Builders of robot arms and humanoid limbs need a ready-made joint, so that they don't have to engineer their own drive for every axis. The product is a cylindrical robot joint actuator module with a brake and built-in drive electronics, turning one axis.

The fixed arm link is a metal tube, 80 mm in bore, that slides on from the rear. It is held by twelve evenly spaced radial M3 screws, 42.5 mm from the output face. The driven link has a 36 mm spigot, eight M3 screws on a 54 mm circle and a 4 mm pin on a 44 mm circle. The robot's cables run through the joint's centre, and a power plug of 10.2 x 5.2 mm must pass.

Power and bus are chained from joint to joint at the rear, through XT30 plugs and four-pole plugs of 1 mm pitch (CAN and a 24 V run line). Breaking the run line must remove torque and hold the arm.

The joint works indoors, dry, at 5 to 40 °C, inside the arm's shell. It is a premium component: cost counts, but after torque, size and precision.

| Target | Value |
|---|---|
| Volume | 1,500 a year |
| Payload | 5 kg at 0.3 m |
| Motor power, supply | 85 W; 24 to 48 V DC, ratings at 48 V |
| Output torque, continuous / peak | at least 15 / 45 N m |
| Torque the structure must carry | 54 N m |
| Speed | at least 160 deg/s |
| Holding torque, power off | at least 40 N m |
| Lost motion | at most 1 arcmin |
| Output angle | known at switch-on, no battery, no homing move |
| Rotation | no internal stop |
| Length / mass | at most 125 mm / 1.8 kg |

The designer's answer:

**1. What the arm asks of the axis**

5 kg at 0.3 m is 5 x 9.81 x 0.3 = 14.7 N m, which sets the continuous torque. The same load tilts the output by about 15 N m, and twice that in a jolt. Every joint in the torque path must carry 54 N m.

**2. A gear of about 100 to 1, without backlash**

A frameless motor of 60 x 10 mm fits inside the 80 mm body and gives 0.27 N m at 3,000 rpm: 0.27 x 314 = 85 W. Driving the load directly would take 15 / 0.27 = 56 such stacks, over half a metre of motor.

I assume 65 % gear efficiency, warm and with seals. Peak torque then asks for a ratio of at least 45 / (0.8 x 0.65) = 87. Speed allows at most 3,000 x 6 / 160 = 112.

A planetary gear would need at least two stages in that window, and each adds length and tooth play. I choose a size 17 strain wave gear with 200 and 202 teeth. Its flexspline is fixed and its circular spline is the output, so the ratio is 202 / 2 = 101.

| | Needed | Given |
|---|---|---|
| Continuous | 15 N m | 0.27 x 101 x 0.65 = 17.7 N m |
| Peak | 45 N m | 0.8 x 101 x 0.65 = 52.5 N m |
| Speed | 160 deg/s | 3,000 x 6 / 101 = 178 deg/s |

The gear is rated at 24 N m. It comes as a matched set with its wave generator and a crossed roller bearing good for 124 N m of tilt, so one bearing carries the whole arm.

**3. Everything round a hole**

The plug's diagonal is 11.4 mm, so the bore is 12 mm. A 60 mm motor beside the bore would break the 80 mm envelope, so motor, gear and brake are all hollow and coaxial. A hat-type flexspline suits this: its brim is clamped outside and its middle stays open.

The motor housing's hub reaches 14.5 mm into the flexspline and carries the front bearing and shaft seal there. Behind the gear they would add to the length.

**4. Brake on the fast side**

A brake on the output would need 40 N m of friction. On the rotor, 0.5 N m gives 0.5 x 101 = 50 N m at the output. Springs close it and a 24 V coil opens it. Its disc, 4 mm thick, slides on a square steel hub.

**5. Reading the output from the rear**

The rotor's angle alone can't tell which of 101 turns it is in. A sensor at the output would need wires past the greased gear. Instead the output flange carries a tube of 15 mm through the rotor to the rear. It protects the cables and turns a magnetic ring there.

A second ring turns with the rotor. One board between the two reads both, each at 1.4 mm from ring to board. Shims set these gaps. A 1 mm soft steel plate shields the sensors from brake and motor.

**6. Three housings, not one can**

One can of 68 mm would seat the gear's screw heads 59.5 mm down narrow holes. I split the body into motor housing (21.5 mm), brake housing (24.5 mm) and cover (22 mm), each centred by a pilot.

The link seats on the motor housing at 80 mm h7. Brake housing and cover are 79.9 mm, so that it slides over them.

- Link screws: 54 / (0.04 x 12) = 113 N of shear on each, where an M3 of class 8.8 bears about 5 x 480 = 2,400 N. The motor housing is aluminium 7075 for these threads.
- Output flange: twelve M3 of class 12.9 at 2 N m pull about 3.3 kN each. With friction of 0.1 they grip 12 x 3.3 x 0.1 x 27 = 107 N m, and four more screws stand in the notches.

**7. The rotor's line**

The hollow shaft is aluminium 7075. It runs in a 25 x 37 x 7 bearing held by a snap ring, and in a 30 x 42 x 7 bearing that floats under a 75 N wave washer, 47.5 mm apart. The wave generator overhangs the front bearing by about 16 mm, so it is clocked to run true within 0.02 mm.

The seal runs on a 28 mm sleeve at π x 0.028 x 50 = 4.4 m/s. Aluminium would wear there, so the sleeve is 42CrMo4, hardened to 55 HRC and ground.

**8. Leads, boards and heat**

Motor, brake and thermistor leads rise through ways 11 mm wide in the brake housing to side-entry plugs under the drive board's rim. Each lead rises in a bow whose slack lets its plug be drawn. No internal cable crosses the moving joint.

A 4 mm silicone pad, squeezed to 3.2 mm, takes the six transistors' heat into the cover. At full load the gear and seals turn 85 - 55 = 30 W into heat. With the motor's own losses it leaves through the metal link.

Without the run line, one transistor cuts the gate drivers' supply and another the brake coil.

**Making, at 1,500 a year**

- Housings, cover, flange and shaft: turned from aluminium bar, milled and anodised. Castings would need tools and still have every seat machined.
- Brake hub: steel C45, turned, milled and broached. Seal sleeve: 42CrMo4, turned, hardened and ground.
- Spacer and two encoder carriers: turned aluminium 6061.
- Shield: laser-cut DC01, zinc plated.
- Boards: FR4. Thermal pad: die cut.
- Bought: reducer set, motor, brake, ball bearings, seals, encoder rings, connectors and fasteners.

**Assembly**

1. Press shaft seal and front bearing into the motor housing; fit the snap ring; bond in the stator.
2. Bond the magnet rotor to the shaft; add key, brake hub and spacer. Lower the shaft in through a plastic sleeve that keeps the magnets off the stator. Push on the seal sleeve.
3. Fit the reducer with twelve M3 x 25.
4. Screw the brake into its housing. Feed the coil 24 V and turn the shaft until hub and disc meet; close the joint.
5. Add rear bearing, wave washer, shield and standoffs.
6. Fit and clock the wave generator; pass the tube through and screw on the flange; bond in the tube's bearing.
7. Fit the motor's ring, encoder board, output's ring and drive board; plug in the leads; add pad and cover.

For service, four screws free the cover, and the plugs come out with the board in place.

**Check against the brief**

- Volume: met by the chosen processes. Cost: not costed.
- Payload: met by calculation with a warm gear, 17.7 against 14.7 N m. Only 3 N m is left for the arm's own weight.
- Power and supply: met, 85 W at 48 V. At 24 V the speed is about half.
- Continuous and peak torque: met by calculation with a warm gear, 17.7 and 52.5 N m. At 5 °C it isn't shown: stiff grease lowers the efficiency, and 15 N m needs 15 / (0.27 x 101) = 55 %. A cold joint must be measured, and the grease changed if it falls short. Temperature at full load in a 40 °C room: to be tested, and it depends on the metal link.
- 54 N m: to be tested. The screw joints hold it by calculation: the driven link's eight screws, also at 2 N m, grip 8 x 3.3 x 0.1 x 27 = 71 N m, and the twelve through the gear's brim, tightened alike, 12 x 3.3 x 0.1 x 36 = 143 N m. But it is about the gear's repeated peak, with no reserve, so the gear's maker must confirm it for the arm's duty before release.
- Speed: met, 178 deg/s.
- Holding: met, 50 N m. The hot coil's pull, an estimated 60 N against 36 N of springs, is to be tested.
- Lost motion: to be tested.
- Angle at switch-on: met in layout. The rings' pole widths must be checked against the sensors before boards are ordered.
- Rotation: met, no stop. Cables through the bore set the limit.
- Length: met, 109.4 mm over the power sockets. Mass: estimated at 1.55 kg, to be weighed.
- Link faces and cable way: met; twelve M3 at 36 + 6.5 = 42.5 mm, a 36 mm H7 seat, eight M3 on 54 mm and a 4 mm pin hole on 44 mm; the bore is 12 mm throughout.
- Plugs: met, two sockets of each kind.
- Run line: missed. The circuit cuts the torque and shuts the brake, to be tested on the finished board, but it is a single channel, not a certified safe torque-off, so one failed part could keep the arm driven or unbraked with someone in its reach. Before release, motor and brake each need a second, independent cut-off, which the model that follows doesn't have yet. Still to be worked out are its circuit, how the drive finds a failed transistor before the arm moves, and with the buyer, whether both channels may share the one run-line pole of the four-pole plug.
- Environment: met only inside the arm's shell, as the rear windows are open. The range of 5 to 40 °C stays open until the cold and hot tests named under torque.

design.py (build123d, millimetres) builds the pieces and their assembly, and ends with product, the parts list, where each made piece names the folder of its shop programs. Its other words: bodies: what moves as one, the first standing still; joins: how the copies of a body hold; joints: a tree, each at 0 in the pose drawn; stops: copies that meet at the end of a range; couples: gears, screws, belts and cables; springs: their two ends; cables: drawn only; order: each copy with the way it comes from, and how far; show: about six seconds of the product at work; stands: false if it is held, hung or bolted down; mounted: what a wall, door or bench holds; part_of: the larger machine; yearly: how many are made in a year; spec: the ratings, loads, sizes and flows of such a product; drives: what moves each axis; tools: tool points with their payload; unit: two parts of one bought reducer or screw; tolerances: datums, sizes and fits that matter, by piece. Part 1 of 2:

FILE: design.py
"""Strain wave joint module for robot arms: 80 mm frame, 85 W, 101 to 1, with brake, two encoders and servo drive."""

import math

from build123d import *


# ---- The outside, from the output face up
BODY_D = 80
NECK_D = 62.5
FLANGE_H = 7
SPLINE_H = 4
NECK_H = 7
RING_H = 7.5  # each half of the output bearing's outer ring
BRIM_H = 3
MOTOR_H = 21.5
BRAKE_H = 24.5
COVER_H = 22
COVER_EDGE, SEAM = 0.8, 0.2  # chamfers: the cover's rim, and each side of a seam
REAR_D = BODY_D - 0.1  # brake housing and cover, over which the fixed link slides to its seat on the motor housing
BOSS_D, BOSS_H, BOSS_EDGE = 37, 2.8, 0.8
DISH_D, DISH_H = 22, 1  # the recess round the bore in the boss
BORE, BORE_MOUTH = 12, 1.5  # the way for the robot's cables, and the radius of its mouths
RADIAL_COUNT, RADIAL_AT = 12, 6.5  # M3 threads for the fixed link, above the motor housing's face
RADIAL_DEPTH, RADIAL_MOUTH = 6, 4
NOTCH_W, NOTCH_H, NOTCH_EDGE = 8, 2.4, 2
OUTPUT_ANGLE = 10  # where the first notch stands

SPLINE_Z = FLANGE_H
NECK_Z = SPLINE_Z + SPLINE_H
RING_Z = NECK_Z + NECK_H
SPLIT_Z = RING_Z + RING_H
BRIM_Z = SPLIT_Z + RING_H
MOTOR_Z = BRIM_Z + BRIM_H
BRAKE_Z = MOTOR_Z + MOTOR_H
COVER_Z = BRAKE_Z + BRAKE_H

# ---- Fits and fasteners
EDGE = 0.3  # broken edges and lead-ins
PILOT_PLAY = 0.03
REGISTER_PLAY = 0.01  # the two pilots that enter the reducer
JOURNAL_PLAY = 0.01  # slim bearing rings are pushed on and clamped from the side
SEAT_PRESS = 0.02  # the front bearing's outer ring
GLUE_PLAY = 0.05
COMPOUND_PLAY = 0.02  # for retaining compound
CLAMP_GAP = 0.4  # left beside the rotor and at the shaft's front end, so that the screws clamp the bearings
PITCH = {2: 0.4, 2.5: 0.45, 3: 0.5}
CLEARANCE = {2: 2.4, 2.5: 2.9, 3: 3.4}
COUNTERBORE = {2.5: 5, 3: 6}
CAP_HEAD = {2: (3.8, 1.5), 2.5: (4.5, 2), 3: (5.5, 2.5)}  # ISO 4762: head, key
BUTTON_HEAD = {2.5: (4.7, 1.4, 1.5), 3: (5.7, 1.65, 2)}  # ISO 7380: head, height, key
RUN_OUT = 3  # pitches of plain hole under a blind thread
SUNK = 0.3  # heads lie so far under their face
SCREW_CIRCLE = 72  # all screws that hold the housings together
HOUSING_SCREWS = [15 + 30 * k for k in range(RADIAL_COUNT)]  # between the radial threads
HOUSING_SCREW_SEAT = 8.5  # above the motor housing's face
BRAKE_SCREWS = [30 + 90 * k for k in range(4)]
BRAKE_SCREW_SEAT = 19  # above the brake housing's face
COVER_SCREWS = [45 + 90 * k for k in range(4)]
THREAD_DEPTH = 7  # in the housings' end faces
DOWEL_D, DOWEL_L, DOWEL_PLAY = 2, 6, 0.2
LOWER_DOWEL, UPPER_DOWEL = 36.5, 39.5  # angles

# ---- Output flange and cable tube
OUTPUT_CIRCLE = 54
NOTCHES = [90 * k for k in range(4)]
LINK_THREADS = [a + b for a in NOTCHES for b in (15, 75)]  # eight M3 for the driven link
FLANGE_SCREWS = [a + b for a in NOTCHES for b in (30, 45, 60)]
LINK_PILOT_D, LINK_PILOT_H = 36, 4  # H7 for the driven link
LINK_PIN_D, LINK_PIN_DEPTH, LINK_PIN_CIRCLE, LINK_PIN_ANGLE = 4, 3.5, 44, 15  # H7
FLANGE_PILOT_D, FLANGE_PILOT_H = 45, 2.5
TUBE_D, TUBE_TOP, TUBE_ROOT = 15, 92.5, 1
FLAT_Z, FLAT_W, FLAT_DEPTH, FLAT_ANGLE = 90, 3, 0.4, 270  # on the tube, for the set screw that clocks the output's encoder

# ---- Strain wave gear, hat type, size 17
FLEX_TEETH, SPLINE_TEETH = 200, 202
RATIO = SPLINE_TEETH / (SPLINE_TEETH - FLEX_TEETH)
EFFICIENCY = 0.65  # warm, with the seals
FLEX_BORE, FLEX_WALL = 42, 0.3
FLEX_TIP_D, SPLINE_TIP_D, SPLINE_ROOT_D = 43.35, 43.45, 44.1
TEETH_Z, TEETH_H = 10.8, 6.7
SPLINE_PILOT_D = 48
BRIM_BORE = 61
ORING_CORD, ORING_GROOVE_W, ORING_GROOVE_H = 1, 1.4, 0.8
FLANGE_ORING, BRIM_ORING = 47, 63  # bores
CAM_MAJOR, CAM_MINOR, CAM_PRESS = 30.7, 29.8, 0.02  # ground by the gear's maker, and matched to its splines
CAM_Z, CAM_LIP_D, CAM_LIP_H = 10, 31.8, 1.2
CAM_RECESS_D, CAM_HEAD_ROOM, CAM_PILOT_H = 26, 2.2, 3.3  # the cam is bored H6 for the journal that carries the front bearing
CAM_CIRCLE, CAM_SCREWS = 21, [60 * k for k in range(6)]
WAVE_BEARING_H, WAVE_RACE, WAVE_BALL, WAVE_BALLS = 6, 1, 3.9, 23
KEEPER_GAP, KEEPER_T = 0.1, 1.5  # the seal sleeve's collar, which keeps the flexible bearing on the cam under the gear's thrust
CAM_H = CAM_LIP_H + WAVE_BEARING_H + KEEPER_GAP
SLEEVE_Z = CAM_Z + CAM_H

# ---- Crossed roller bearing
ROLLER_D, ROLLER_L, ROLLERS, ROLLER_CIRCLE = 4, 3.7, 46, 60.8
RACE_GAP = 0.8  # between the rings
RACE_V = 2.86  # half the diagonal of the square that the rollers run in
INNER_RING_H, INNER_RING_THREAD = 20.5, 10
OUTPUT_SEAL_D, OUTPUT_SEAL_H = 67.5, 3

# ---- Frameless motor
STATOR_D, STATOR_BORE, STACK_H, WINDING_H, STATOR_RIM = 60, 43, 10, 4.5, 1.8
SLOTS, POLES, AIR_GAP = 18, 20, 0.6
MOTOR_RATED, MOTOR_PEAK, MOTOR_RPM = 0.27, 0.8, 3000
TOOTH_W, SLOT_MOUTH, COIL_SIDE = 3.6, 1.2, 2
ROTOR_BORE, ROTOR_OVERHANG, MAGNET_T = 33, 2, 2.2
STATOR_AT = 6.5  # above the motor housing's face
STATOR_Z = MOTOR_Z + STATOR_AT
ROTOR_Z, ROTOR_H = STATOR_Z - ROTOR_OVERHANG, STACK_H + 2 * ROTOR_OVERHANG

# ---- Ball bearings: bore, outside, width, ball, balls
FRONT_BEARING = (25, 37, 7, 3.2, 17)
REAR_BEARING = (30, 42, 7, 3, 22)
TUBE_BEARING = (15, 21, 4, 1.6, 20)
WAVE_WASHER = (35, 41.6, 0.5, 2)  # bore, outside, sheet, working height; 4 high when free
SHAFT_SEAL = (28, 35, 4)
SEAL_LEAD, SEAL_LEAD_L = 0.5, 1.4  # 20 degrees, for the lip

# ---- Motor housing, heights from its face on the brim
WEB_UNDER, WEB_OVER = 2, 0.5
HUB_D, HUB_L = 40.5, 14.5
HUB_LIP_D, HUB_LIP_H = 33.6, 1.2
WINDING_ROOM_D = 58.4
JOINT_PILOT_D, JOINT_PILOT_H = 64, 4.5  # it guides the brake before the disc meets the hub
SNAP_GROOVE_D, SNAP_GROOVE_W = 38.2, 1.3  # for a snap ring SB 37; ring and bearing come out through the stator's bore
SNAP_W, SNAP_T, SNAP_OPENING = 1.5, 1.2, 5
FRONT_SEAT_D = FRONT_BEARING[1] - SEAT_PRESS
SNAP_Z = MOTOR_Z - WEB_UNDER
FRONT_BEARING_Z = SNAP_Z - FRONT_BEARING[2]
SHAFT_SEAL_Z = FRONT_BEARING_Z - HUB_LIP_H  # its back

# ---- Brake housing, heights from its lower face
BRAKE_SEAT = 16.5
DECK_D, DECK_H = 65, 1.5  # the raised middle, on which the cover is centred
WAY_CIRCLE, WAY_W, WAY_START, WAY_ARC = 64, 11, 62, 39  # four cable ways, which pass the plugs
STANDOFF_CIRCLE = 56
DECK_Z = COVER_Z + DECK_H
REAR_BEARING_Z = DECK_Z - WAVE_WASHER[3] - REAR_BEARING[2]
SHIELD_D, SHIELD_BORE, SHIELD_T, EAR_W = 50, 35, 1, 7

# ---- Spring-applied brake
YOKE_D, YOKE_BORE, YOKE_H = 60, 35, 8
COIL_D, COIL_BORE, COIL_H = 49, 40, 6
BRAKE_CIRCLE = 55
BRAKE_GAP, ARMATURE_T, DISC_T, BACK_PLATE_T = 0.2, 2, 4, 1.5
PLATE_D, BACK_PLATE_BORE, DISC_D = 59, 42, 50  # the armature has the yoke's bore and covers both poles: the coil pulls it with 100 N
POST_D, POSTS = 4, [75 + 90 * k for k in range(4)]
SPRING_D, SPRING_WIRE, SPRING_POCKET, SPRINGS = 3.2, 0.45, 5.5, [52.5 + 90 * k for k in range(4)]  # 8 long when free, 36 N in all
BRAKE_HUB_D, BRAKE_HUB_FLATS, DISC_PLAY = 40, 36, 0.2
BRAKE_HUB_LEAD, DISC_LEAD, BRAKE_HUB_ROOM = 1, 0.5, 0.5  # the hub's and the disc's lead-in; the hub ends under the armature
KEY_W, KEY_L, KEY_IN_SHAFT, KEY_IN_HUB = 3, 6, 1.8, 1.4  # a DIN 6885 key, small for the shaft as it carries 0.5 N m
YOKE_Z = BRAKE_Z + BRAKE_SEAT - YOKE_H
ARMATURE_Z = YOKE_Z - BRAKE_GAP - ARMATURE_T
DISC_Z = ARMATURE_Z - DISC_T
BACK_PLATE_Z = DISC_Z - BACK_PLATE_T

# ---- Rotor shaft
SHAFT_TOP, SHAFT_BORE = 84, 17
SHAFT_SHOULDER_D, COLLAR_D, COLLAR_H = 28.5, 36, 2.5
SHAFT_THREAD = 5.5
SPACER_D = 33.5
SHAFT_Z = SLEEVE_Z - CAM_PILOT_H + CLAMP_GAP
SHAFT_L = SHAFT_TOP - SHAFT_Z
BRAKE_HUB_Z = ROTOR_Z + ROTOR_H + CLAMP_GAP
SPACER_Z = ARMATURE_Z - BRAKE_HUB_ROOM
BRAKE_HUB_H = SPACER_Z - BRAKE_HUB_Z
KEY_Z = BRAKE_HUB_Z + BRAKE_HUB_H / 2

# ---- Encoders. The motor's ring looks up at an iC-MU200 under the board, the output's looks down at an iC-MU150 on it.
POLE_PAIRS = 32  # on the master track; the nonius track inside it has one less
MOTOR_POLE, MOTOR_TRACKS = 2, 4  # the sensor's pole width, and the distance between its two rows of Hall cells
OUTPUT_POLE, OUTPUT_TRACKS = 1.5, 3.6
MOTOR_SENSOR_R = POLE_PAIRS * MOTOR_POLE / math.pi - MOTOR_TRACKS / 2
OUTPUT_SENSOR_R = POLE_PAIRS * OUTPUT_POLE / math.pi - OUTPUT_TRACKS / 2
MOTOR_RING, OUTPUT_RING, RING_T = (29.5, 44), (19, 34), 1  # bore, outside
ENCODER_GAP = 1.4  # from each ring to the board: the chip's height and 0.5 of air
MOTOR_SHIM, OUTPUT_SHIM, SHIM_T = (30, SPACER_D), (12.5, 14.5), 0.5  # one under each carrier, picked in steps of 0.1 to set that air
CARRIER_CIRCLE, CARRIER_SCREWS = 25, [45 + 90 * k for k in range(4)]  # at 0.3 N m: they clamp the rear bearing through the carrier's floor
CARRIER_D, CARRIER_FLOOR, CARRIER_BORE, CARRIER_DISH = 46, 1.8, 19.5, 3.3
OUTPUT_CARRIER_T, OUTPUT_HUB_H = 1, 7
NOZZLE_D, NOZZLE_TOP = 14.5, 103
SET_SCREW_L, KEY_WAY_W = 2.5, 6  # the set screw's key reaches it through a slot in the board

# ---- Boards
BOARD_T, BOARD_HOLE = 1.6, 2.7
LOWER_STANDOFF, UPPER_STANDOFF = 5, 6
STANDOFF_FLATS, LOWER_STUD, UPPER_STUD = 5, 6, 5
BOARD_SCREW_L, WASHER_D, WASHER_T = 5, 6, 0.5
ENCODER_BOARD_D, ENCODER_BOARD_BORE, EAR_ROOT = 52, 20.4, 1.5
ENCODER_BOARD_FLAT = 24.5  # clears the drive board's capacitors
DRIVE_BOARD_D, DRIVE_BOARD_FLATS, DRIVE_BOARD_BORE = 73, 63, 16.5
ENCODER_BOARD_Z = DECK_Z + SHIELD_T + LOWER_STANDOFF
DRIVE_BOARD_Z = ENCODER_BOARD_Z + BOARD_T + UPPER_STANDOFF
BOARD_TOP = DRIVE_BOARD_Z + BOARD_T
MOTOR_RING_Z = ENCODER_BOARD_Z - ENCODER_GAP - RING_T  # the rings' backs
OUTPUT_RING_Z = ENCODER_BOARD_Z + BOARD_T + ENCODER_GAP + RING_T
MOTOR_CARRIER_Z = REAR_BEARING_Z + REAR_BEARING[2] + SHIM_T
OUTPUT_CARRIER_Z = OUTPUT_RING_Z - OUTPUT_HUB_H
FET_W, FET_H, FET_Y, FET_OFFSET, PHASE_PITCH = 3.3, 1, -21, 2.4, 11
PAD_L, PAD_W, PAD_T, PAD_R = 32, 5, 4, 2
PAD_RECESS, PAD_PLAY = 0.9, 0.2  # in the cover, which squeezes the pad by a fifth
STACKER_AT, STACKER_L, STACKER_W = (18, 11), 6.35, 3.4
STACKER_BASE, STACKER_PIN, STACKER_SOCKET = 1.4, 3, 4.4  # the standoffs seat before the header does
STACKER_PINS = ["+5V", "GND", "MOSI", "CS_OUTPUT", "MISO", "CS_MOTOR", "SCK", "GND", "GND", "GND"]
# Side-entry sockets under the drive board's rim: length, width, depth, columns and rows, pitch, and the plug's length outside;
# then the middle of the mouth, and the way that it faces
MOTOR_SOCKET, MOTOR_MOUTH = (6, 7, 8.5, (2, 2), 2.5, 7), (-4.4, -31.9, 180)
BRAKE_SOCKET, BRAKE_MOUTH = (5.9, 4.8, 7.6, (2, 1), 2, 2), (32, -5.8, 270)
SENSOR_SOCKET, SENSOR_MOUTH = (5.8, 4.2, 4.1, (2, 1), 1.25, 3), (-32, 2.5, 90)
PEG_HOLE, PEG_BACK = 1.7, 3.2  # the motor socket's two pegs, behind its mouth
LATCH_W, LATCH_OUT, LATCH_T, LATCH_L = 3, 2.4, 1, 9  # on the motor's plug
SOCKET_WALL, SOCKET_FLOOR, PIN_W, PLUG_GRIP = 0.6, 1.2, 0.5, 0.04
PHASE_WIRE, BRAKE_WIRE, SENSOR_WIRE = 1.3, 0.9, 0.7
PHASE_LEADS, BRAKE_LEADS, SENSOR_LEADS = (243, 251, 247), (340, 344), (165, 168)  # the angles at which they leave
LEAD_CIRCLE, LEAD_BOW = 65, 6  # they rise in a bow of so many degrees, whose slack lets the plug be drawn

# ---- Rear cover and what stands in it
COVER_WALL, COVER_TOP = 2.5, 2
POCKET_R, POCKET_START, POCKET_ARC = 6, 65, 50  # four pockets between the screw bosses
NOZZLE_ROOM_D, NOZZLE_ROOM_H = 16, 1.6
XT30_L, XT30_W, XT30_H, XT30_EDGE, XT30_WELL = 10.2, 5.2, 10.7, 0.6, 6
XT30_PITCH, XT30_PIN, XT30_LEG, XT30_LEG_L, XT30_HOLE = 5, 2, 1.6, 3, 1.8
POWER_AT, POWER_ANGLE, POWER_PITCH = (-1.9, 14.5), 105, 7.2
WINDOW_PLAY, WINDOW_R = 0.5, 1.6
BUS_SOCKET, BUS_Y, BUS_PITCH = (6, 2.9, 4.2, (4, 1), 1, 0), 28.5, 8.2  # JST SH
BUS_WINDOW_L, BUS_WINDOW_W = 17, 7


def polar(diameter, angles):
    """Points (x, y) on a circle."""
    return [(diameter / 2 * math.cos(math.radians(a)), diameter / 2 * math.sin(math.radians(a))) for a in angles]


def ring_of(diameter, angles, z=0):
    """Places on a circle, at the height z."""
    return [Pos(x, y, z) for x, y in polar(diameter, angles)]


def radial(diameter, angles, z):
    """Places on a cylinder, each with its z pointing outward."""
    return [Rot(0, 0, a) * Pos(diameter / 2, 0, z) * Rot(0, 90, 0) for a in angles]


def half_section(corners):
    """The sketch of a turned piece. A corner is (diameter, height), with a chamfer, or a radius written negative, as its third size."""
    with BuildSketch(Plane.XZ) as half:
        with BuildLine():
            Polyline(*[(d / 2, z) for d, z, *_ in corners], close=True)
        make_face()
        for d, z, size in (c for c in corners if len(c) == 3):
            corner = half.vertices().sort_by_distance((d / 2, z, 0))[0]
            if size > 0:
                chamfer(corner, size)
            else:
                fillet(corner, -size)
    return half.sketch


def band(bore, outside, low, high, edge=None):
    """The corners of a plain ring."""
    broken = (edge,) if edge else ()
    return [(d, z, *broken) for d, z in ((bore, low), (outside, low), (outside, high), (bore, high))]


def drill_point(d):
    return d / 2 / math.tan(math.radians(70))


def blind_thread(d, depth, mouth=None):
    """A tapped hole that goes down from z = 0: countersink, thread, run-out and the drill's point."""
    mouth, core, floor = mouth or d + 0.4, d - PITCH[d], -depth - RUN_OUT * PITCH[d]
    corners = [(0, 0), (mouth, 0), (d, (d - mouth) / 2), (d, -depth), (core, -depth), (core, floor), (0, floor - drill_point(core))]
    with BuildPart() as hole:
        revolve(half_section(corners), Axis.Z)
    return hole.part


def pin_hole(d, depth):
    """A reamed blind hole that goes down from z = 0."""
    core, floor = d - 0.2, -depth - 0.6
    corners = [(0, 0), (d + 0.4, 0), (d, -0.2), (d, -depth), (core, -depth), (core, floor), (0, floor - drill_point(core))]
    with BuildPart() as hole:
        revolve(half_section(corners), Axis.Z)
    return hole.part


UP = (Align.CENTER, Align.CENTER, Align.MIN)
DOWN = (Align.CENTER, Align.CENTER, Align.MAX)
FLIP = Rot(180, 0, 0)

# ======== Made pieces. Each section runs up the outside and down the inside.

TUBE_JOURNAL = TUBE_D - COMPOUND_PLAY
FLANGE_OUTSIDE = [
    (NECK_D, 0, EDGE), (NECK_D, FLANGE_H, SEAM),
    (FLANGE_PILOT_D - REGISTER_PLAY, FLANGE_H), (FLANGE_PILOT_D - REGISTER_PLAY, FLANGE_H + FLANGE_PILOT_H, EDGE),
    (TUBE_JOURNAL, FLANGE_H + FLANGE_PILOT_H, -TUBE_ROOT), (TUBE_JOURNAL, TUBE_TOP, EDGE)]
FLANGE_INSIDE = [
    (BORE + 2 * EDGE, TUBE_TOP), (BORE, TUBE_TOP - EDGE / math.tan(math.radians(30))),  # a centre of 60 degrees
    (BORE, LINK_PILOT_H, -BORE_MOUTH), (LINK_PILOT_D, LINK_PILOT_H), (LINK_PILOT_D, 0, EDGE)]


def notch_outline():
    """One notch, open toward +x, with rounded corners at its mouth."""
    with BuildSketch() as rim:
        Circle(NECK_D / 2)
        SlotCenterPoint((NECK_D / 2, 0), (OUTPUT_CIRCLE / 2, 0), NOTCH_W, mode=Mode.SUBTRACT)
        fillet(rim.vertices().filter_by(lambda v: v.X > OUTPUT_CIRCLE / 2 + 1), NOTCH_EDGE)
    with BuildSketch() as notch:
        with Locations((NECK_D / 2, 0)):
            Rectangle(NECK_D - LINK_PILOT_D, 2 * NOTCH_W)
        add(rim.sketch, mode=Mode.SUBTRACT)
    return notch.sketch


def make_output_flange():
    notch = notch_outline()
    with BuildPart() as flange:
        revolve(half_section(FLANGE_OUTSIDE + FLANGE_INSIDE), Axis.Z)
        for angle in NOTCHES:
            extrude(Rot(0, 0, angle) * notch, NOTCH_H, dir=(0, 0, 1), mode=Mode.SUBTRACT)
        with Locations(ring_of(OUTPUT_CIRCLE, NOTCHES)):
            Hole(CLEARANCE[3] / 2)
        with Locations([place * FLIP for place in ring_of(OUTPUT_CIRCLE, FLANGE_SCREWS)]):
            CounterBoreHole(CLEARANCE[3] / 2, COUNTERBORE[3] / 2, 3 + SUNK)
        with Locations([place * FLIP for place in ring_of(OUTPUT_CIRCLE, LINK_THREADS)]):
            CounterSinkHole(3 / 2, 3.4 / 2, counter_sink_angle=90)
        with Locations(ring_of(LINK_PIN_CIRCLE, [LINK_PIN_ANGLE])[0] * FLIP):
            add(pin_hole(LINK_PIN_D, LINK_PIN_DEPTH), mode=Mode.SUBTRACT)
        with Locations(radial(TUBE_JOURNAL, [FLAT_ANGLE], FLAT_Z)):
            Box(FLAT_W, TUBE_D, 2 * FLAT_DEPTH, mode=Mode.SUBTRACT)
    return flange.part


MOTOR_HOUSING_OUTSIDE = [
    (HUB_D, -HUB_L, EDGE), (HUB_D, -WEB_UNDER), (BRIM_BORE - REGISTER_PLAY, -WEB_UNDER, EDGE), (BRIM_BORE - REGISTER_PLAY, 0),
    (BODY_D, 0, SEAM), (BODY_D, MOTOR_H, SEAM)]
MOTOR_HOUSING_INSIDE = [
    (JOINT_PILOT_D, MOTOR_H, EDGE), (JOINT_PILOT_D, MOTOR_H - JOINT_PILOT_H - EDGE),
    (STATOR_D + GLUE_PLAY, MOTOR_H - JOINT_PILOT_H - EDGE, EDGE), (STATOR_D + GLUE_PLAY, STATOR_AT),
    (WINDING_ROOM_D, STATOR_AT), (WINDING_ROOM_D, WEB_OVER, -0.8),
    (FRONT_SEAT_D, WEB_OVER, EDGE), (FRONT_SEAT_D, FRONT_BEARING_Z - MOTOR_Z), (HUB_LIP_D, FRONT_BEARING_Z - MOTOR_Z)]
SEAL_BORE = [(HUB_LIP_D, SHAFT_SEAL_Z - MOTOR_Z), (SHAFT_SEAL[1], SHAFT_SEAL_Z - MOTOR_Z), (SHAFT_SEAL[1], -HUB_L, 0.5)]


def make_motor_housing():
    with BuildPart() as housing:
        revolve(half_section(MOTOR_HOUSING_OUTSIDE + MOTOR_HOUSING_INSIDE + SEAL_BORE), Axis.Z)
        revolve(half_section(band(HUB_LIP_D, SNAP_GROOVE_D, SNAP_Z - MOTOR_Z, SNAP_Z - MOTOR_Z + SNAP_GROOVE_W)), Axis.Z, mode=Mode.SUBTRACT)
        with Locations(ring_of(SCREW_CIRCLE, HOUSING_SCREWS, MOTOR_H)):
            CounterBoreHole(CLEARANCE[3] / 2, COUNTERBORE[3] / 2, MOTOR_H - HOUSING_SCREW_SEAT)
        with Locations(ring_of(SCREW_CIRCLE, BRAKE_SCREWS, MOTOR_H)):
            add(blind_thread(3, THREAD_DEPTH), mode=Mode.SUBTRACT)
        with Locations(ring_of(SCREW_CIRCLE, [LOWER_DOWEL], MOTOR_H)):
            add(pin_hole(DOWEL_D, DOWEL_L - 2), mode=Mode.SUBTRACT)
        with Locations(radial(BODY_D, [360 / RADIAL_COUNT * k for k in range(RADIAL_COUNT)], RADIAL_AT)):
            add(blind_thread(3, RADIAL_DEPTH, RADIAL_MOUTH), mode=Mode.SUBTRACT)
    return housing.part


BRAKE_HOUSING_OUTSIDE = [
    (JOINT_PILOT_D - PILOT_PLAY, -JOINT_PILOT_H, EDGE), (JOINT_PILOT_D - PILOT_PLAY, 0), (REAR_D, 0, SEAM), (REAR_D, BRAKE_H, SEAM),
    (DECK_D - PILOT_PLAY, BRAKE_H), (DECK_D - PILOT_PLAY, BRAKE_H + DECK_H, EDGE)]
BRAKE_HOUSING_INSIDE = [
    (REAR_BEARING[1] + JOURNAL_PLAY, BRAKE_H + DECK_H, EDGE), (REAR_BEARING[1] + JOURNAL_PLAY, BRAKE_SEAT, EDGE),
    (YOKE_D + 0.1, BRAKE_SEAT), (YOKE_D + 0.1, -JOINT_PILOT_H, EDGE)]


def make_brake_housing():
    top = BRAKE_H + DECK_H
    with BuildPart() as housing:
        revolve(half_section(BRAKE_HOUSING_OUTSIDE + BRAKE_HOUSING_INSIDE), Axis.Z)
        with BuildSketch(Plane.XY.offset(-JOINT_PILOT_H)):
            for k in range(4):
                SlotArc(Edge.make_circle(WAY_CIRCLE / 2, start_angle=WAY_START, end_angle=WAY_START + WAY_ARC), WAY_W, rotation=90 * k)
        extrude(amount=top + JOINT_PILOT_H, mode=Mode.SUBTRACT)
        with Locations(ring_of(SCREW_CIRCLE, BRAKE_SCREWS, BRAKE_H)):
            CounterBoreHole(CLEARANCE[3] / 2, COUNTERBORE[3] / 2, BRAKE_H - BRAKE_SCREW_SEAT)
        with Locations(ring_of(BRAKE_CIRCLE, BRAKE_SCREWS, top)):
            CounterBoreHole(CLEARANCE[3] / 2, COUNTERBORE[3] / 2, 3 + SUNK)
        with Locations(ring_of(SCREW_CIRCLE, COVER_SCREWS, BRAKE_H)):
            add(blind_thread(2.5, THREAD_DEPTH), mode=Mode.SUBTRACT)
        with Locations(ring_of(STANDOFF_CIRCLE, COVER_SCREWS, top)):
            add(blind_thread(2.5, LOWER_STUD), mode=Mode.SUBTRACT)
        with Locations(ring_of(SCREW_CIRCLE, [UPPER_DOWEL], BRAKE_H)):
            add(pin_hole(DOWEL_D, DOWEL_L - 2), mode=Mode.SUBTRACT)
        with Locations(ring_of(SCREW_CIRCLE, [LOWER_DOWEL])[0] * FLIP):
            CounterSinkHole((DOWEL_D + DOWEL_PLAY) / 2, DOWEL_D / 2 + EDGE, DOWEL_L / 2, 90)
    return housing.part


CEILING = COVER_H - COVER_TOP
COVER_OUTSIDE = [(REAR_D, 0, SEAM), (REAR_D, COVER_H, COVER_EDGE), (BOSS_D, COVER_H), (BOSS_D, COVER_H + BOSS_H, -BOSS_EDGE)]
COVER_INSIDE = [
    (DISH_D, COVER_H + BOSS_H), (DISH_D - 2 * DISH_H, COVER_H + BOSS_H - DISH_H),
    (BORE, COVER_H + BOSS_H - DISH_H, -BORE_MOUTH), (BORE, CEILING + NOZZLE_ROOM_H, EDGE), (NOZZLE_ROOM_D, CEILING + NOZZLE_ROOM_H),
    (NOZZLE_ROOM_D, CEILING, EDGE), (DECK_D, CEILING), (DECK_D, 0, EDGE)]
POCKET_CIRCLE = BODY_D - 2 * COVER_WALL - 2 * POCKET_R
POWER_WINDOW = (XT30_L + 2 * WINDOW_PLAY, POWER_PITCH + XT30_W + 2 * WINDOW_PLAY)
POWER_PLACE = Pos(*POWER_AT) * Rot(0, 0, POWER_ANGLE)
POWER_SOCKETS = [POWER_PLACE * Pos(0, side * POWER_PITCH / 2) for side in (-1, 1)]
POWER_PINS = [place * Pos(end * XT30_PITCH / 2, 0) for place in POWER_SOCKETS for end in (-1, 1)]


def make_rear_cover():
    with BuildPart() as cover:
        revolve(half_section(COVER_OUTSIDE + COVER_INSIDE), Axis.Z)
        with BuildSketch():
            for k in range(4):
                SlotArc(Edge.make_circle(POCKET_CIRCLE / 2, start_angle=POCKET_START, end_angle=POCKET_START + POCKET_ARC), 2 * POCKET_R, rotation=90 * k)
        extrude(amount=CEILING, mode=Mode.SUBTRACT)
        with BuildSketch(Plane.XY.offset(CEILING)):
            with Locations((0, FET_Y)):
                RectangleRounded(PAD_L + 2 * PAD_PLAY, PAD_W + 2 * PAD_PLAY, PAD_R + PAD_PLAY)
        extrude(amount=PAD_RECESS, mode=Mode.SUBTRACT)
        with BuildSketch(Plane.XY.offset(CEILING)):
            with Locations(POWER_PLACE):
                RectangleRounded(*POWER_WINDOW, WINDOW_R)
            with Locations((0, BUS_Y)):
                RectangleRounded(BUS_WINDOW_L, BUS_WINDOW_W, WINDOW_R)
        extrude(amount=COVER_TOP + BOSS_H, mode=Mode.SUBTRACT)
        with Locations(ring_of(SCREW_CIRCLE, COVER_SCREWS, COVER_H)):
            CounterBoreHole(CLEARANCE[2.5] / 2, COUNTERBORE[2.5] / 2, 2.5 + SUNK)
        with Locations(ring_of(SCREW_CIRCLE, [UPPER_DOWEL])[0] * FLIP):
            CounterSinkHole((DOWEL_D + DOWEL_PLAY) / 2, DOWEL_D / 2 + EDGE, DOWEL_L / 2, 90)
    return cover.part


SHAFT_FRONT = [
    (FRONT_BEARING[0] - JOURNAL_PLAY, 0, EDGE), (FRONT_BEARING[0] - JOURNAL_PLAY, SNAP_Z - SHAFT_Z),
    (SHAFT_SHOULDER_D, SNAP_Z - SHAFT_Z, EDGE), (SHAFT_SHOULDER_D, ROTOR_Z - COLLAR_H - SHAFT_Z),
    (COLLAR_D, ROTOR_Z - COLLAR_H - SHAFT_Z, EDGE)]
SHAFT_REAR = [
    (COLLAR_D, ROTOR_Z - SHAFT_Z, EDGE), (ROTOR_BORE - GLUE_PLAY, ROTOR_Z - SHAFT_Z), (ROTOR_BORE - GLUE_PLAY, BRAKE_HUB_Z - SHAFT_Z, EDGE),
    (REAR_BEARING[0] - JOURNAL_PLAY, BRAKE_HUB_Z - SHAFT_Z), (REAR_BEARING[0] - JOURNAL_PLAY, SHAFT_L, EDGE)]
SHAFT_INSIDE = [
    (TUBE_BEARING[1] + COMPOUND_PLAY, SHAFT_L, EDGE), (TUBE_BEARING[1] + COMPOUND_PLAY, SHAFT_L - TUBE_BEARING[2]), (TUBE_BEARING[1] - 1.6, SHAFT_L - TUBE_BEARING[2]),
    (TUBE_BEARING[1] - 1.6, SHAFT_L - TUBE_BEARING[2] - 0.6), (SHAFT_BORE, SHAFT_L - TUBE_BEARING[2] - 0.6), (SHAFT_BORE, 0, EDGE)]
KEY_FLOOR = REAR_BEARING[0] / 2 - KEY_IN_SHAFT


def make_rotor_shaft():
    with BuildPart() as shaft:
        revolve(half_section(SHAFT_FRONT + SHAFT_REAR + SHAFT_INSIDE), Axis.Z)
        with BuildSketch(Plane.YZ.offset(KEY_FLOOR)):
            with Locations((0, KEY_Z - SHAFT_Z)):
                SlotOverall(KEY_L, KEY_W, rotation=90)
        extrude(amount=KEY_W, mode=Mode.SUBTRACT)
        with Locations([place * FLIP for place in ring_of(CAM_CIRCLE, CAM_SCREWS)] + ring_of(CARRIER_CIRCLE, CARRIER_SCREWS, SHAFT_L)):
            add(blind_thread(2, SHAFT_THREAD, 2.2), mode=Mode.SUBTRACT)
    return shaft.part


SLEEVE_H = FRONT_BEARING_Z - SLEEVE_Z
SLEEVE_OUTSIDE = [
    (CAM_LIP_D, 0, EDGE), (CAM_LIP_D, KEEPER_T, EDGE),
    (SHAFT_SEAL[0], KEEPER_T, -0.5), (SHAFT_SEAL[0], SLEEVE_H - SEAL_LEAD_L), (SHAFT_SEAL[0] - 2 * SEAL_LEAD, SLEEVE_H)]
SLEEVE_INSIDE = [(FRONT_BEARING[0] + JOURNAL_PLAY, SLEEVE_H, EDGE), (FRONT_BEARING[0] + JOURNAL_PLAY, 0, EDGE)]


def make_seal_sleeve():
    with BuildPart() as sleeve:
        revolve(half_section(SLEEVE_OUTSIDE + SLEEVE_INSIDE), Axis.Z)
    return sleeve.part


BRAKE_HUB_SECTION = [(REAR_BEARING[0], 0, EDGE), (BRAKE_HUB_D, 0, EDGE), (BRAKE_HUB_D, BRAKE_HUB_H, BRAKE_HUB_LEAD), (REAR_BEARING[0], BRAKE_HUB_H, EDGE)]


def make_brake_hub():
    with BuildPart() as flats:
        Box(BRAKE_HUB_FLATS, BRAKE_HUB_FLATS, BRAKE_HUB_H, rotation=(0, 0, 45), align=UP)
        chamfer(flats.edges().group_by(Axis.Z)[-1], BRAKE_HUB_LEAD)
    with BuildPart() as hub:
        revolve(half_section(BRAKE_HUB_SECTION), Axis.Z)
        add(flats.part, mode=Mode.INTERSECT)
        Box(REAR_BEARING[0] / 2 + KEY_IN_HUB, KEY_W, BRAKE_HUB_H, align=(Align.MIN, Align.CENTER, Align.MIN), mode=Mode.SUBTRACT)
    return hub.part


SPACER_H = REAR_BEARING_Z - SPACER_Z
SPACER_SECTION = band(REAR_BEARING[0] + 0.1, SPACER_D, 0, SPACER_H, EDGE)


def make_shaft_spacer():
    with BuildPart() as spacer:
        revolve(half_section(SPACER_SECTION), Axis.Z)
    return spacer.part


CARRIER_SOCKET = SHAFT_TOP + SHIM_T - MOTOR_CARRIER_Z  # its floor clears the shaft's end on the thinnest shim
CARRIER_SEAT = MOTOR_RING_Z - MOTOR_CARRIER_Z
CARRIER_H = CARRIER_SEAT + 0.9 * RING_T
MOTOR_CARRIER_OUTSIDE = [(SPACER_D, 0, EDGE), (SPACER_D, CARRIER_DISH), (CARRIER_D, CARRIER_DISH, SEAM), (CARRIER_D, CARRIER_H, SEAM)]
MOTOR_CARRIER_INSIDE = [
    (MOTOR_RING[1] + GLUE_PLAY, CARRIER_H, SEAM), (MOTOR_RING[1] + GLUE_PLAY, CARRIER_SEAT), (MOTOR_RING[0], CARRIER_SEAT),
    (MOTOR_RING[0], CARRIER_SOCKET + CARRIER_FLOOR), (CARRIER_BORE, CARRIER_SOCKET + CARRIER_FLOOR),
    (CARRIER_BORE, CARRIER_SOCKET), (REAR_BEARING[0], CARRIER_SOCKET), (REAR_BEARING[0], 0, EDGE)]


def make_motor_ring_carrier():
    with BuildPart() as carrier:
        revolve(half_section(MOTOR_CARRIER_OUTSIDE + MOTOR_CARRIER_INSIDE), Axis.Z)
        with Locations(ring_of(CARRIER_CIRCLE, CARRIER_SCREWS)):
            Hole(CLEARANCE[2] / 2)
    return carrier.part


OUTPUT_CARRIER_H = NOZZLE_TOP - OUTPUT_CARRIER_Z
OUTPUT_HUB_D = OUTPUT_RING[0] - GLUE_PLAY
OUTPUT_CARRIER_OUTSIDE = [
    (OUTPUT_HUB_D, 0, EDGE), (OUTPUT_HUB_D, OUTPUT_HUB_H), (OUTPUT_RING[1], OUTPUT_HUB_H, SEAM), (OUTPUT_RING[1], OUTPUT_HUB_H + OUTPUT_CARRIER_T, SEAM),
    (NOZZLE_D, OUTPUT_HUB_H + OUTPUT_CARRIER_T), (NOZZLE_D, OUTPUT_CARRIER_H, EDGE)]
TUBE_SOCKET = TUBE_TOP + SHIM_T - OUTPUT_CARRIER_Z
OUTPUT_CARRIER_INSIDE = [(BORE, OUTPUT_CARRIER_H, -0.6), (BORE, TUBE_SOCKET, EDGE), (TUBE_D, TUBE_SOCKET), (TUBE_D, 0, EDGE)]


def make_output_ring_carrier():
    with BuildPart() as carrier:
        revolve(half_section(OUTPUT_CARRIER_OUTSIDE + OUTPUT_CARRIER_INSIDE), Axis.Z)
        with Locations(radial(OUTPUT_HUB_D, [FLAT_ANGLE], FLAT_Z - OUTPUT_CARRIER_Z)):
            Hole(2 / 2, OUTPUT_HUB_D / 4)
    return carrier.part


def eared_ring(outside, bore, hole):
    """A flat ring with an ear for each standoff."""
    with BuildSketch() as ring:
        Circle(outside / 2)
        for angle in COVER_SCREWS[:2]:
            SlotCenterToCenter(STANDOFF_CIRCLE, EAR_W, rotation=angle)
        fillet(ring.vertices().filter_by(lambda v: abs(math.hypot(v.X, v.Y) - outside / 2) < 0.01 and min(abs(v.X), abs(v.Y)) > 1), EAR_ROOT)
        Circle(bore / 2, mode=Mode.SUBTRACT)
        with Locations(polar(STANDOFF_CIRCLE, COVER_SCREWS)):
            Circle(hole / 2, mode=Mode.SUBTRACT)
    return ring.sketch


def make_shield_plate():
    with BuildPart() as shield:
        extrude(eared_ring(SHIELD_D, SHIELD_BORE, CLEARANCE[2.5]), SHIELD_T)
    return shield.part


def make_encoder_board():
    with BuildPart() as board:
        with BuildSketch():
            add(eared_ring(ENCODER_BOARD_D, ENCODER_BOARD_BORE, BOARD_HOLE))
            split(bisect_by=Plane.XZ.offset(-ENCODER_BOARD_FLAT))
            Rectangle(ENCODER_BOARD_D, KEY_WAY_W, OUTPUT_ANGLE + FLAT_ANGLE, align=(Align.MIN, Align.CENTER), mode=Mode.SUBTRACT)
        extrude(amount=BOARD_T)
    return board.part


def make_drive_board():
    with BuildPart() as board:
        with BuildSketch():
            Circle(DRIVE_BOARD_D / 2)
            Rectangle(DRIVE_BOARD_FLATS, DRIVE_BOARD_FLATS, rotation=45, mode=Mode.INTERSECT)
            Circle(DRIVE_BOARD_BORE / 2, mode=Mode.SUBTRACT)
            with Locations(polar(STANDOFF_CIRCLE, COVER_SCREWS)):
                Circle(BOARD_HOLE / 2, mode=Mode.SUBTRACT)
            with Locations(POWER_PINS):
                Circle(XT30_HOLE / 2, mode=Mode.SUBTRACT)
            with Locations((MOTOR_MOUTH[0] + PEG_BACK, MOTOR_MOUTH[1])), GridLocations(0, MOTOR_SOCKET[4], 1, 2):
                Circle(PEG_HOLE / 2, mode=Mode.SUBTRACT)
        extrude(amount=BOARD_T)
    return board.part


def make_thermal_pad():
    with BuildPart() as pad:
        with BuildSketch():
            RectangleRounded(PAD_L, PAD_W, PAD_R)
        extrude(amount=PAD_T)
    return pad.part


# ======== The bought reducer
# At work the flexible bearing is 0.25 a side thicker than drawn, and bends the flexspline into mesh at both ends of the
# cam's long axis. The flexspline is drawn relaxed, so that the tips of the two gears just pass


def tooth_outline(teeth, root_d, tip_d):
    """The flanks of a spline's teeth."""
    steps = [(root_d, -0.35), (tip_d, -0.15), (tip_d, 0.15), (root_d, 0.35)]
    with BuildSketch() as outline:
        with BuildLine():
            Polyline(*[polar(d, [360 / teeth * (k + part)])[0] for k in range(teeth) for d, part in steps], close=True)
        make_face()
    return outline.sketch


def oring_groove(bore, low):
    return band(bore + ORING_CORD - ORING_GROOVE_W, bore + ORING_CORD + ORING_GROOVE_W, low, low + ORING_GROOVE_H)


def make_flexspline():
    mouth, outside = TEETH_Z - BRIM_Z, FLEX_BORE + 2 * FLEX_WALL
    with BuildPart() as flexspline:
        revolve(half_section([
            (outside, mouth + TEETH_H), (outside, 0, -1.2), (BODY_D, 0, SEAM), (BODY_D, BRIM_H, SEAM), (BRIM_BORE, BRIM_H, EDGE),
            (BRIM_BORE, FLEX_WALL, -0.4), (FLEX_BORE, FLEX_WALL, -1.2 - FLEX_WALL), (FLEX_BORE, mouth + TEETH_H)]), Axis.Z)
        revolve(half_section(oring_groove(BRIM_ORING, BRIM_H - ORING_GROOVE_H)), Axis.Z, mode=Mode.SUBTRACT)
        with Locations(ring_of(SCREW_CIRCLE, HOUSING_SCREWS)):
            Hole(CLEARANCE[3] / 2)
        with BuildSketch(Plane.XY.offset(mouth)):
            add(tooth_outline(FLEX_TEETH, outside + 0.1, FLEX_TIP_D))
            Circle(FLEX_BORE / 2, mode=Mode.SUBTRACT)
        extrude(amount=TEETH_H)
    return flexspline.part


def make_circular_spline():
    top, recess = TEETH_Z + TEETH_H - SPLINE_Z, FLANGE_PILOT_H + EDGE
    with BuildPart() as spline:
        revolve(half_section([
            (NECK_D, 0, SEAM), (NECK_D, SPLINE_H, 0.5), (SPLINE_PILOT_D, SPLINE_H), (SPLINE_PILOT_D, top, EDGE),
            (FLEX_BORE, top), (FLEX_BORE, recess), (FLANGE_PILOT_D, recess), (FLANGE_PILOT_D, 0, EDGE)]), Axis.Z)
        revolve(half_section(oring_groove(FLANGE_ORING, 0)), Axis.Z, mode=Mode.SUBTRACT)
        with Locations(ring_of(OUTPUT_CIRCLE, NOTCHES + FLANGE_SCREWS)):
            Hole(CLEARANCE[3] / 2)
        extrude(tooth_outline(SPLINE_TEETH, SPLINE_ROOT_D, SPLINE_TIP_D), top, mode=Mode.SUBTRACT)
    return spline.part


CAM_INSIDE = [
    (FRONT_BEARING[0], CAM_H, EDGE), (FRONT_BEARING[0], CAM_H - CAM_PILOT_H), (SHAFT_BORE, CAM_H - CAM_PILOT_H),
    (SHAFT_BORE, CAM_HEAD_ROOM), (CAM_RECESS_D, CAM_HEAD_ROOM), (CAM_RECESS_D, 0, EDGE)]


def make_wave_cam():
    with BuildPart() as cam:
        revolve(half_section([(CAM_LIP_D, 0), (CAM_LIP_D, CAM_H), *CAM_INSIDE]), Axis.Z)
        with BuildSketch(Plane.XY.offset(CAM_LIP_H)):
            Circle(CAM_LIP_D)
            Ellipse(CAM_MAJOR / 2, CAM_MINOR / 2, mode=Mode.SUBTRACT)
        extrude(amount=CAM_H - CAM_LIP_H, mode=Mode.SUBTRACT)
        chamfer(cam.edges().filter_by(GeomType.ELLIPSE).group_by(Axis.Z)[-1], EDGE)
        with Locations(ring_of(CAM_CIRCLE, CAM_SCREWS)):
            Hole(CLEARANCE[2] / 2)
    return cam.part


def make_flexible_bearing():
    inner = ((CAM_MAJOR - CAM_PRESS) / 2, (CAM_MINOR - CAM_PRESS) / 2)
    section = (FLEX_BORE - 0.06) / 2 - inner[0]
    with BuildPart() as bearing:
        with BuildSketch():
            for out, mode in ((section, Mode.ADD), (section - WAVE_RACE, Mode.SUBTRACT), (WAVE_RACE, Mode.ADD), (0, Mode.SUBTRACT)):
                Ellipse(inner[0] + out, inner[1] + out, mode=mode)
        extrude(amount=WAVE_BEARING_H)
        chamfer(bearing.edges().filter_by(GeomType.ELLIPSE), EDGE)
        turns = [2 * math.pi * (k + 0.5) / WAVE_BALLS for k in range(WAVE_BALLS)]
        with Locations([((inner[0] + section / 2) * math.cos(t), (inner[1] + section / 2) * math.sin(t), WAVE_BEARING_H / 2) for t in turns]):
            Sphere(WAVE_BALL / 2)
    return bearing.part


def make_output_bearing_inner_ring():
    race, lip, middle = ROLLER_CIRCLE - RACE_GAP, RACE_V - RACE_GAP / 2, SPLIT_Z - NECK_Z
    step = NECK_H + OUTPUT_SEAL_H + 0.2
    with BuildPart() as ring:
        revolve(half_section([
            (NECK_D, 0, 0.5), (NECK_D, step), (race, step), (race, middle - lip), (ROLLER_CIRCLE - 2 * RACE_V, middle), (race, middle + lip),
            (race, INNER_RING_H, EDGE), (SPLINE_PILOT_D, INNER_RING_H, 1), (SPLINE_PILOT_D, 0, EDGE)]), Axis.Z)
        with Locations(ring_of(OUTPUT_CIRCLE, NOTCHES + FLANGE_SCREWS)):
            Hole(3 / 2, INNER_RING_THREAD)
    return ring.part


def make_output_bearing_lower_ring():
    race, lip = ROLLER_CIRCLE + RACE_GAP, RACE_V - RACE_GAP / 2
    with BuildPart() as ring:
        revolve(half_section([
            (BODY_D, 0, 0.5), (BODY_D, RING_H, EDGE), (ROLLER_CIRCLE + 2 * RACE_V, RING_H), (race, RING_H - lip), (race, OUTPUT_SEAL_H + 0.7),
            (NECK_D + 1, OUTPUT_SEAL_H + 0.7), (NECK_D + 1, OUTPUT_SEAL_H), (OUTPUT_SEAL_D, OUTPUT_SEAL_H), (OUTPUT_SEAL_D, 0, EDGE)]), Axis.Z)
        with Locations(ring_of(SCREW_CIRCLE, HOUSING_SCREWS)):
            Hole(3 / 2)
    return ring.part


def make_output_bearing_upper_ring():
    race, lip = ROLLER_CIRCLE + RACE_GAP, RACE_V - RACE_GAP / 2
    with BuildPart() as ring:
        revolve(half_section([(BODY_D, 0, EDGE), (BODY_D, RING_H, SEAM), (race, RING_H, EDGE), (race, lip), (ROLLER_CIRCLE + 2 * RACE_V, 0)]), Axis.Z)
        with Locations(ring_of(SCREW_CIRCLE, HOUSING_SCREWS)):
            Hole(CLEARANCE[3] / 2)
    return ring.part


def make_crossed_rollers():
    with BuildPart() as rollers:
        revolve(half_section(band(ROLLER_CIRCLE - 0.4, ROLLER_CIRCLE + 0.4, -0.6, 0.6)), Axis.Z)  # the cage
        with Locations([Rot(0, 0, 360 / ROLLERS * k) * Pos(ROLLER_CIRCLE / 2, 0) * Rot(0, 45 + 90 * (k % 2), 0) for k in range(ROLLERS)]):
            Cylinder(ROLLER_D / 2, ROLLER_L)
    return rollers.part


def lip_seal(shaft, outside, width):
    """A lip seal with its back on z = 0 and its open side up. Rim and lip are drawn free, into what they press on."""
    room = outside - shaft
    shape = [(0.9, 0), (1.02, 0.1), (1.02, 0.9), (0.9, 1), (0.72, 1), (0.72, 0.28), (0.42, 0.28), (0.32, 0.5), (0.34, 0.9), (0.16, 0.92), (-0.1, 0.72), (0.16, 0.28), (0.2, 0)]
    with BuildPart() as seal:
        revolve(half_section([(shaft + a * room, b * width) for a, b in shape]), Axis.Z)
    return seal.part


def make_output_seal():
    return lip_seal(NECK_D, OUTPUT_SEAL_D, OUTPUT_SEAL_H)


def make_shaft_seal():
    return lip_seal(*SHAFT_SEAL)


def oring(bore):
    with BuildPart() as ring:
        Torus((bore + ORING_CORD) / 2, ORING_CORD / 2)
    return ring.part


def make_flange_oring():
    return oring(FLANGE_ORING)


def make_brim_oring():
    return oring(BRIM_ORING)


# ======== The bought motor, brake, bearings and encoder rings

WINDING_D, WINDING_BORE = STATOR_D - 2 * STATOR_RIM, STATOR_BORE + 2.6
LEADS_Z = STATOR_Z + STACK_H + WINDING_H - 0.8


def make_motor_stator():
    with BuildPart() as stack:
        with BuildSketch():
            Circle(STATOR_D / 2)
            Circle(WINDING_D / 2, mode=Mode.SUBTRACT)
            with PolarLocations((WINDING_D + STATOR_BORE) / 4 + 0.25, SLOTS):
                Rectangle((WINDING_D - STATOR_BORE) / 2, TOOTH_W)
            Circle(WINDING_BORE / 2 - 0.2)  # the teeth's shoes
            Circle(STATOR_BORE / 2, mode=Mode.SUBTRACT)
            with PolarLocations(STATOR_BORE / 2, SLOTS, 180 / SLOTS):
                Rectangle(3, SLOT_MOUTH, mode=Mode.SUBTRACT)
        extrude(amount=STACK_H)
        chamfer(stack.edges().filter_by(GeomType.CIRCLE).group_by(SortBy.RADIUS)[-1], EDGE)
    return stack.part


def make_motor_windings():
    with BuildPart() as coil:
        with BuildSketch(Plane.YZ.offset(WINDING_BORE / 2)):
            with Locations((0, STACK_H / 2)):
                RectangleRounded(TOOTH_W + 2 * COIL_SIDE, STACK_H + 2 * WINDING_H, TOOTH_W)
                Rectangle(TOOTH_W, STACK_H, mode=Mode.SUBTRACT)
        extrude(amount=(WINDING_D - WINDING_BORE) / 2 - 0.4)
    with BuildPart() as windings:
        with PolarLocations(0, SLOTS):
            add(coil.part)
        revolve(half_section(band(WINDING_D - 3, WINDING_D, STACK_H + WINDING_H - 2, STACK_H + WINDING_H)), Axis.Z)  # the ring that joins the coils
    return windings.part


def make_motor_rotor():
    outside = STATOR_BORE - 2 * AIR_GAP
    with BuildPart() as rotor:
        revolve(half_section(band(ROTOR_BORE, outside, 0, ROTOR_H, EDGE)), Axis.Z)
        with PolarLocations(outside / 2, POLES):
            Box(2 * MAGNET_T, 0.5, ROTOR_H, align=UP, mode=Mode.SUBTRACT)  # between the magnets
    return rotor.part

def make_brake_yoke():
    with BuildPart() as yoke:
        revolve(half_section(band(YOKE_BORE, YOKE_D, 0, YOKE_H, EDGE)), Axis.Z)
        revolve(half_section(band(COIL_BORE, COIL_D, 0, COIL_H + EDGE)), Axis.Z, mode=Mode.SUBTRACT)
        with Locations(ring_of(BRAKE_CIRCLE, BRAKE_SCREWS)):
            Hole(3 / 2)
        with Locations(ring_of(BRAKE_CIRCLE, SPRINGS)):
            Hole(SPRING_D / 2 + 0.1, SPRING_POCKET)
        with Locations(ring_of(BRAKE_CIRCLE, POSTS)):
            Hole(2.5 / 2, YOKE_H / 2)
    return yoke.part


def make_brake_coil():
    with BuildPart() as coil:
        revolve(half_section(band(COIL_BORE, COIL_D, 0, COIL_H, EDGE)), Axis.Z)
    return coil.part


def make_brake_spring():
    with BuildPart() as spring:
        revolve(half_section(band(SPRING_D - 2 * SPRING_WIRE, SPRING_D, 0, SPRING_POCKET + BRAKE_GAP)), Axis.Z)
    return spring.part


def make_brake_armature():
    with BuildPart() as armature:
        revolve(half_section(band(YOKE_BORE, PLATE_D, 0, ARMATURE_T)), Axis.Z)
        with PolarLocations(BRAKE_CIRCLE / 2 + POST_D / 2, len(POSTS), POSTS[0]):
            Box(2 * POST_D + 0.2, POST_D + 0.1, ARMATURE_T, align=UP, mode=Mode.SUBTRACT)  # it slides on the posts
    return armature.part


def make_brake_disc():
    with BuildPart() as disc:
        with BuildSketch() as outline:
            Circle(BRAKE_HUB_D / 2 + 0.2)
            Rectangle(BRAKE_HUB_FLATS + DISC_PLAY, BRAKE_HUB_FLATS + DISC_PLAY, rotation=45, mode=Mode.INTERSECT)
        Cylinder(DISC_D / 2, DISC_T, align=UP)
        extrude(outline.sketch, DISC_T, mode=Mode.SUBTRACT)
        chamfer([edge for face in disc.faces().filter_by(Axis.Z) for edge in face.inner_wires()[0].edges()], DISC_LEAD)
    return disc.part


def make_brake_back_plate():
    with BuildPart() as plate:
        revolve(half_section(band(BACK_PLATE_BORE, PLATE_D + 0.6, 0, BACK_PLATE_T)), Axis.Z)
        with Locations(ring_of(BRAKE_CIRCLE, POSTS)):
            Cylinder(POST_D / 2, YOKE_Z - BACK_PLATE_Z, align=UP)
            Cylinder(2.5 / 2, YOKE_Z - BACK_PLATE_Z + YOKE_H / 2, align=UP)
    return plate.part


def bearing_ring(size, outer):
    """One ring of a deep groove ball bearing; the outer one carries the shields."""
    bore, outside, width, ball, _ = size
    middle = (bore + outside) / 2
    ends = (middle + 0.6 * ball, outside) if outer else (bore, middle - 0.7 * ball)
    with BuildPart() as ring:
        revolve(half_section(band(*ends, 0, width, EDGE)), Axis.Z)
        with Locations((0, 0, width / 2)):
            Torus(middle / 2, 0.52 * ball, mode=Mode.SUBTRACT)
        if outer:
            for low in (0.4, width - 0.7):
                revolve(half_section(band(middle - 0.7 * ball + 0.2, ends[0] + 0.2, low, low + 0.3)), Axis.Z)
    return ring.part


def bearing_balls(size):
    bore, outside, width, ball, count = size
    middle = (bore + outside) / 2
    with BuildPart() as balls:
        revolve(half_section(band(middle - 0.3 * ball, middle + 0.3 * ball, (width - 0.3 * ball) / 2, (width + 0.3 * ball) / 2)), Axis.Z)  # the cage
        with Locations((0, 0, width / 2)), PolarLocations(middle / 2, count, 180 / count):
            Sphere(ball / 2)
    return balls.part


def make_front_bearing_outer_ring():
    return bearing_ring(FRONT_BEARING, outer=True)


def make_front_bearing_inner_ring():
    return bearing_ring(FRONT_BEARING, outer=False)


def make_front_bearing_balls():
    return bearing_balls(FRONT_BEARING)


def make_rear_bearing_outer_ring():
    return bearing_ring(REAR_BEARING, outer=True)


def make_rear_bearing_inner_ring():
    return bearing_ring(REAR_BEARING, outer=False)


def make_rear_bearing_balls():
    return bearing_balls(REAR_BEARING)


def make_tube_bearing_outer_ring():
    return bearing_ring(TUBE_BEARING, outer=True)


def make_tube_bearing_inner_ring():
    return bearing_ring(TUBE_BEARING, outer=False)


def make_tube_bearing_balls():
    return bearing_balls(TUBE_BEARING)


def make_wave_washer():
    bore, outside, sheet, high = WAVE_WASHER
    wave, turns = (high - sheet) / 2, [math.radians(10 * k) for k in range(36)]
    rims = [Edge.make_spline([(d / 2 * math.cos(a), d / 2 * math.sin(a), wave + wave * math.cos(3 * a)) for a in turns], periodic=True) for d in (bore, outside)]
    with BuildPart() as washer:
        extrude(Face.make_surface_from_curves(*rims), amount=sheet, dir=(0, 0, 1))
    return washer.part


def make_snap_ring():
    with BuildPart() as ring:
        revolve(half_section(band(SNAP_GROOVE_D - 2 * SNAP_W, SNAP_GROOVE_D, 0, SNAP_T)), Axis.Z)
        Box(SNAP_GROOVE_D, SNAP_OPENING, SNAP_T, align=(Align.MIN, Align.CENTER, Align.MIN), mode=Mode.SUBTRACT)
    return ring.part


def shim(bore, outside):
    with BuildPart() as ring:
        revolve(half_section(band(bore, outside, 0, SHIM_T)), Axis.Z)
    return ring.part


def make_motor_shim():
    return shim(*MOTOR_SHIM)


def make_output_shim():
    return shim(*OUTPUT_SHIM)


def encoder_ring(bore, outside):
    """Its back lies on z = 0, and its tracks face up."""
    with BuildPart() as ring:
        revolve(half_section([(outside, 0, EDGE), (outside, RING_T), (bore, RING_T), (bore, 0, EDGE)]), Axis.Z)
    return ring.part


def make_motor_encoder_ring():
    return encoder_ring(*MOTOR_RING)


def make_output_encoder_ring():
    return encoder_ring(*OUTPUT_RING)


# ======== Bought sockets, plugs and transistors


def make_power_socket():
    with BuildPart() as socket:
        with BuildSketch():
            RectangleRounded(XT30_L, XT30_W, XT30_EDGE)
        extrude(amount=XT30_H)
        with BuildSketch(Plane.XY.offset(XT30_H)) as well:
            Rectangle(XT30_L - 2 * SOCKET_WALL, XT30_W - 2 * SOCKET_WALL)
            chamfer(well.vertices().group_by(Axis.X)[0], 1.1)  # the key, at the minus pole
        extrude(amount=-XT30_WELL, mode=Mode.SUBTRACT)
        with GridLocations(XT30_PITCH, 0, 2, 1):
            Hole(XT30_PIN / 2)
    return socket.part


def make_power_contact():
    with BuildPart() as contact:
        leg = -XT30_LEG_L
        revolve(half_section([(0, leg), (XT30_LEG, leg, 0.2), (XT30_LEG, 0), (XT30_PIN, 0), (XT30_PIN, XT30_H - 1, 0.5), (0, XT30_H - 1)]), Axis.Z)
    return contact.part


def keyed_well(size, more=0):
    """The opening of a socket: one cut corner lets the plug in one way only."""
    with BuildSketch() as well:
        Rectangle(size[0] - 2 * SOCKET_WALL + more, size[1] - 2 * SOCKET_WALL + more)
        chamfer(well.vertices().group_by(Axis.X)[0].sort_by(Axis.Y)[0], SOCKET_WALL)
    return well.sketch


def wire_socket(size):
    length, width, height, poles, pitch, _ = size
    with BuildPart() as socket:
        Box(length, width, height, align=UP)
        extrude(Pos(0, 0, SOCKET_FLOOR) * keyed_well(size), height, mode=Mode.SUBTRACT)
        with GridLocations(pitch, pitch, *poles):
            Box(PIN_W, PIN_W, 0.8 * height, align=UP)
    return socket.part


def wire_plug(size):
    length, width, height, poles, pitch, grip = size
    with BuildPart() as plug:
        extrude(Pos(0, 0, SOCKET_FLOOR) * keyed_well(size, PLUG_GRIP), height - SOCKET_FLOOR)
        with Locations((0, 0, height)):
            Box(length, width, grip, align=UP)
        with GridLocations(pitch, pitch, *poles):
            Box(PIN_W, PIN_W, 0.8 * height, align=UP, mode=Mode.SUBTRACT)
    return plug.part


def make_bus_socket():
    return wire_socket(BUS_SOCKET)


def make_motor_socket():
    return wire_socket(MOTOR_SOCKET)


def make_motor_plug():
    _, width, height, *_ = MOTOR_SOCKET
    with BuildPart() as plug:
        add(wire_plug(MOTOR_SOCKET))
        with Locations((0, -width / 2 - LATCH_OUT, height + 1)):
            Box(LATCH_W, LATCH_T, LATCH_L, align=(Align.CENTER, Align.MIN, Align.CENTER))
            Box(LATCH_W, LATCH_OUT, LATCH_T, align=(Align.CENTER, Align.MIN, Align.MIN))
    return plug.part


def make_brake_socket():
    return wire_socket(BRAKE_SOCKET)
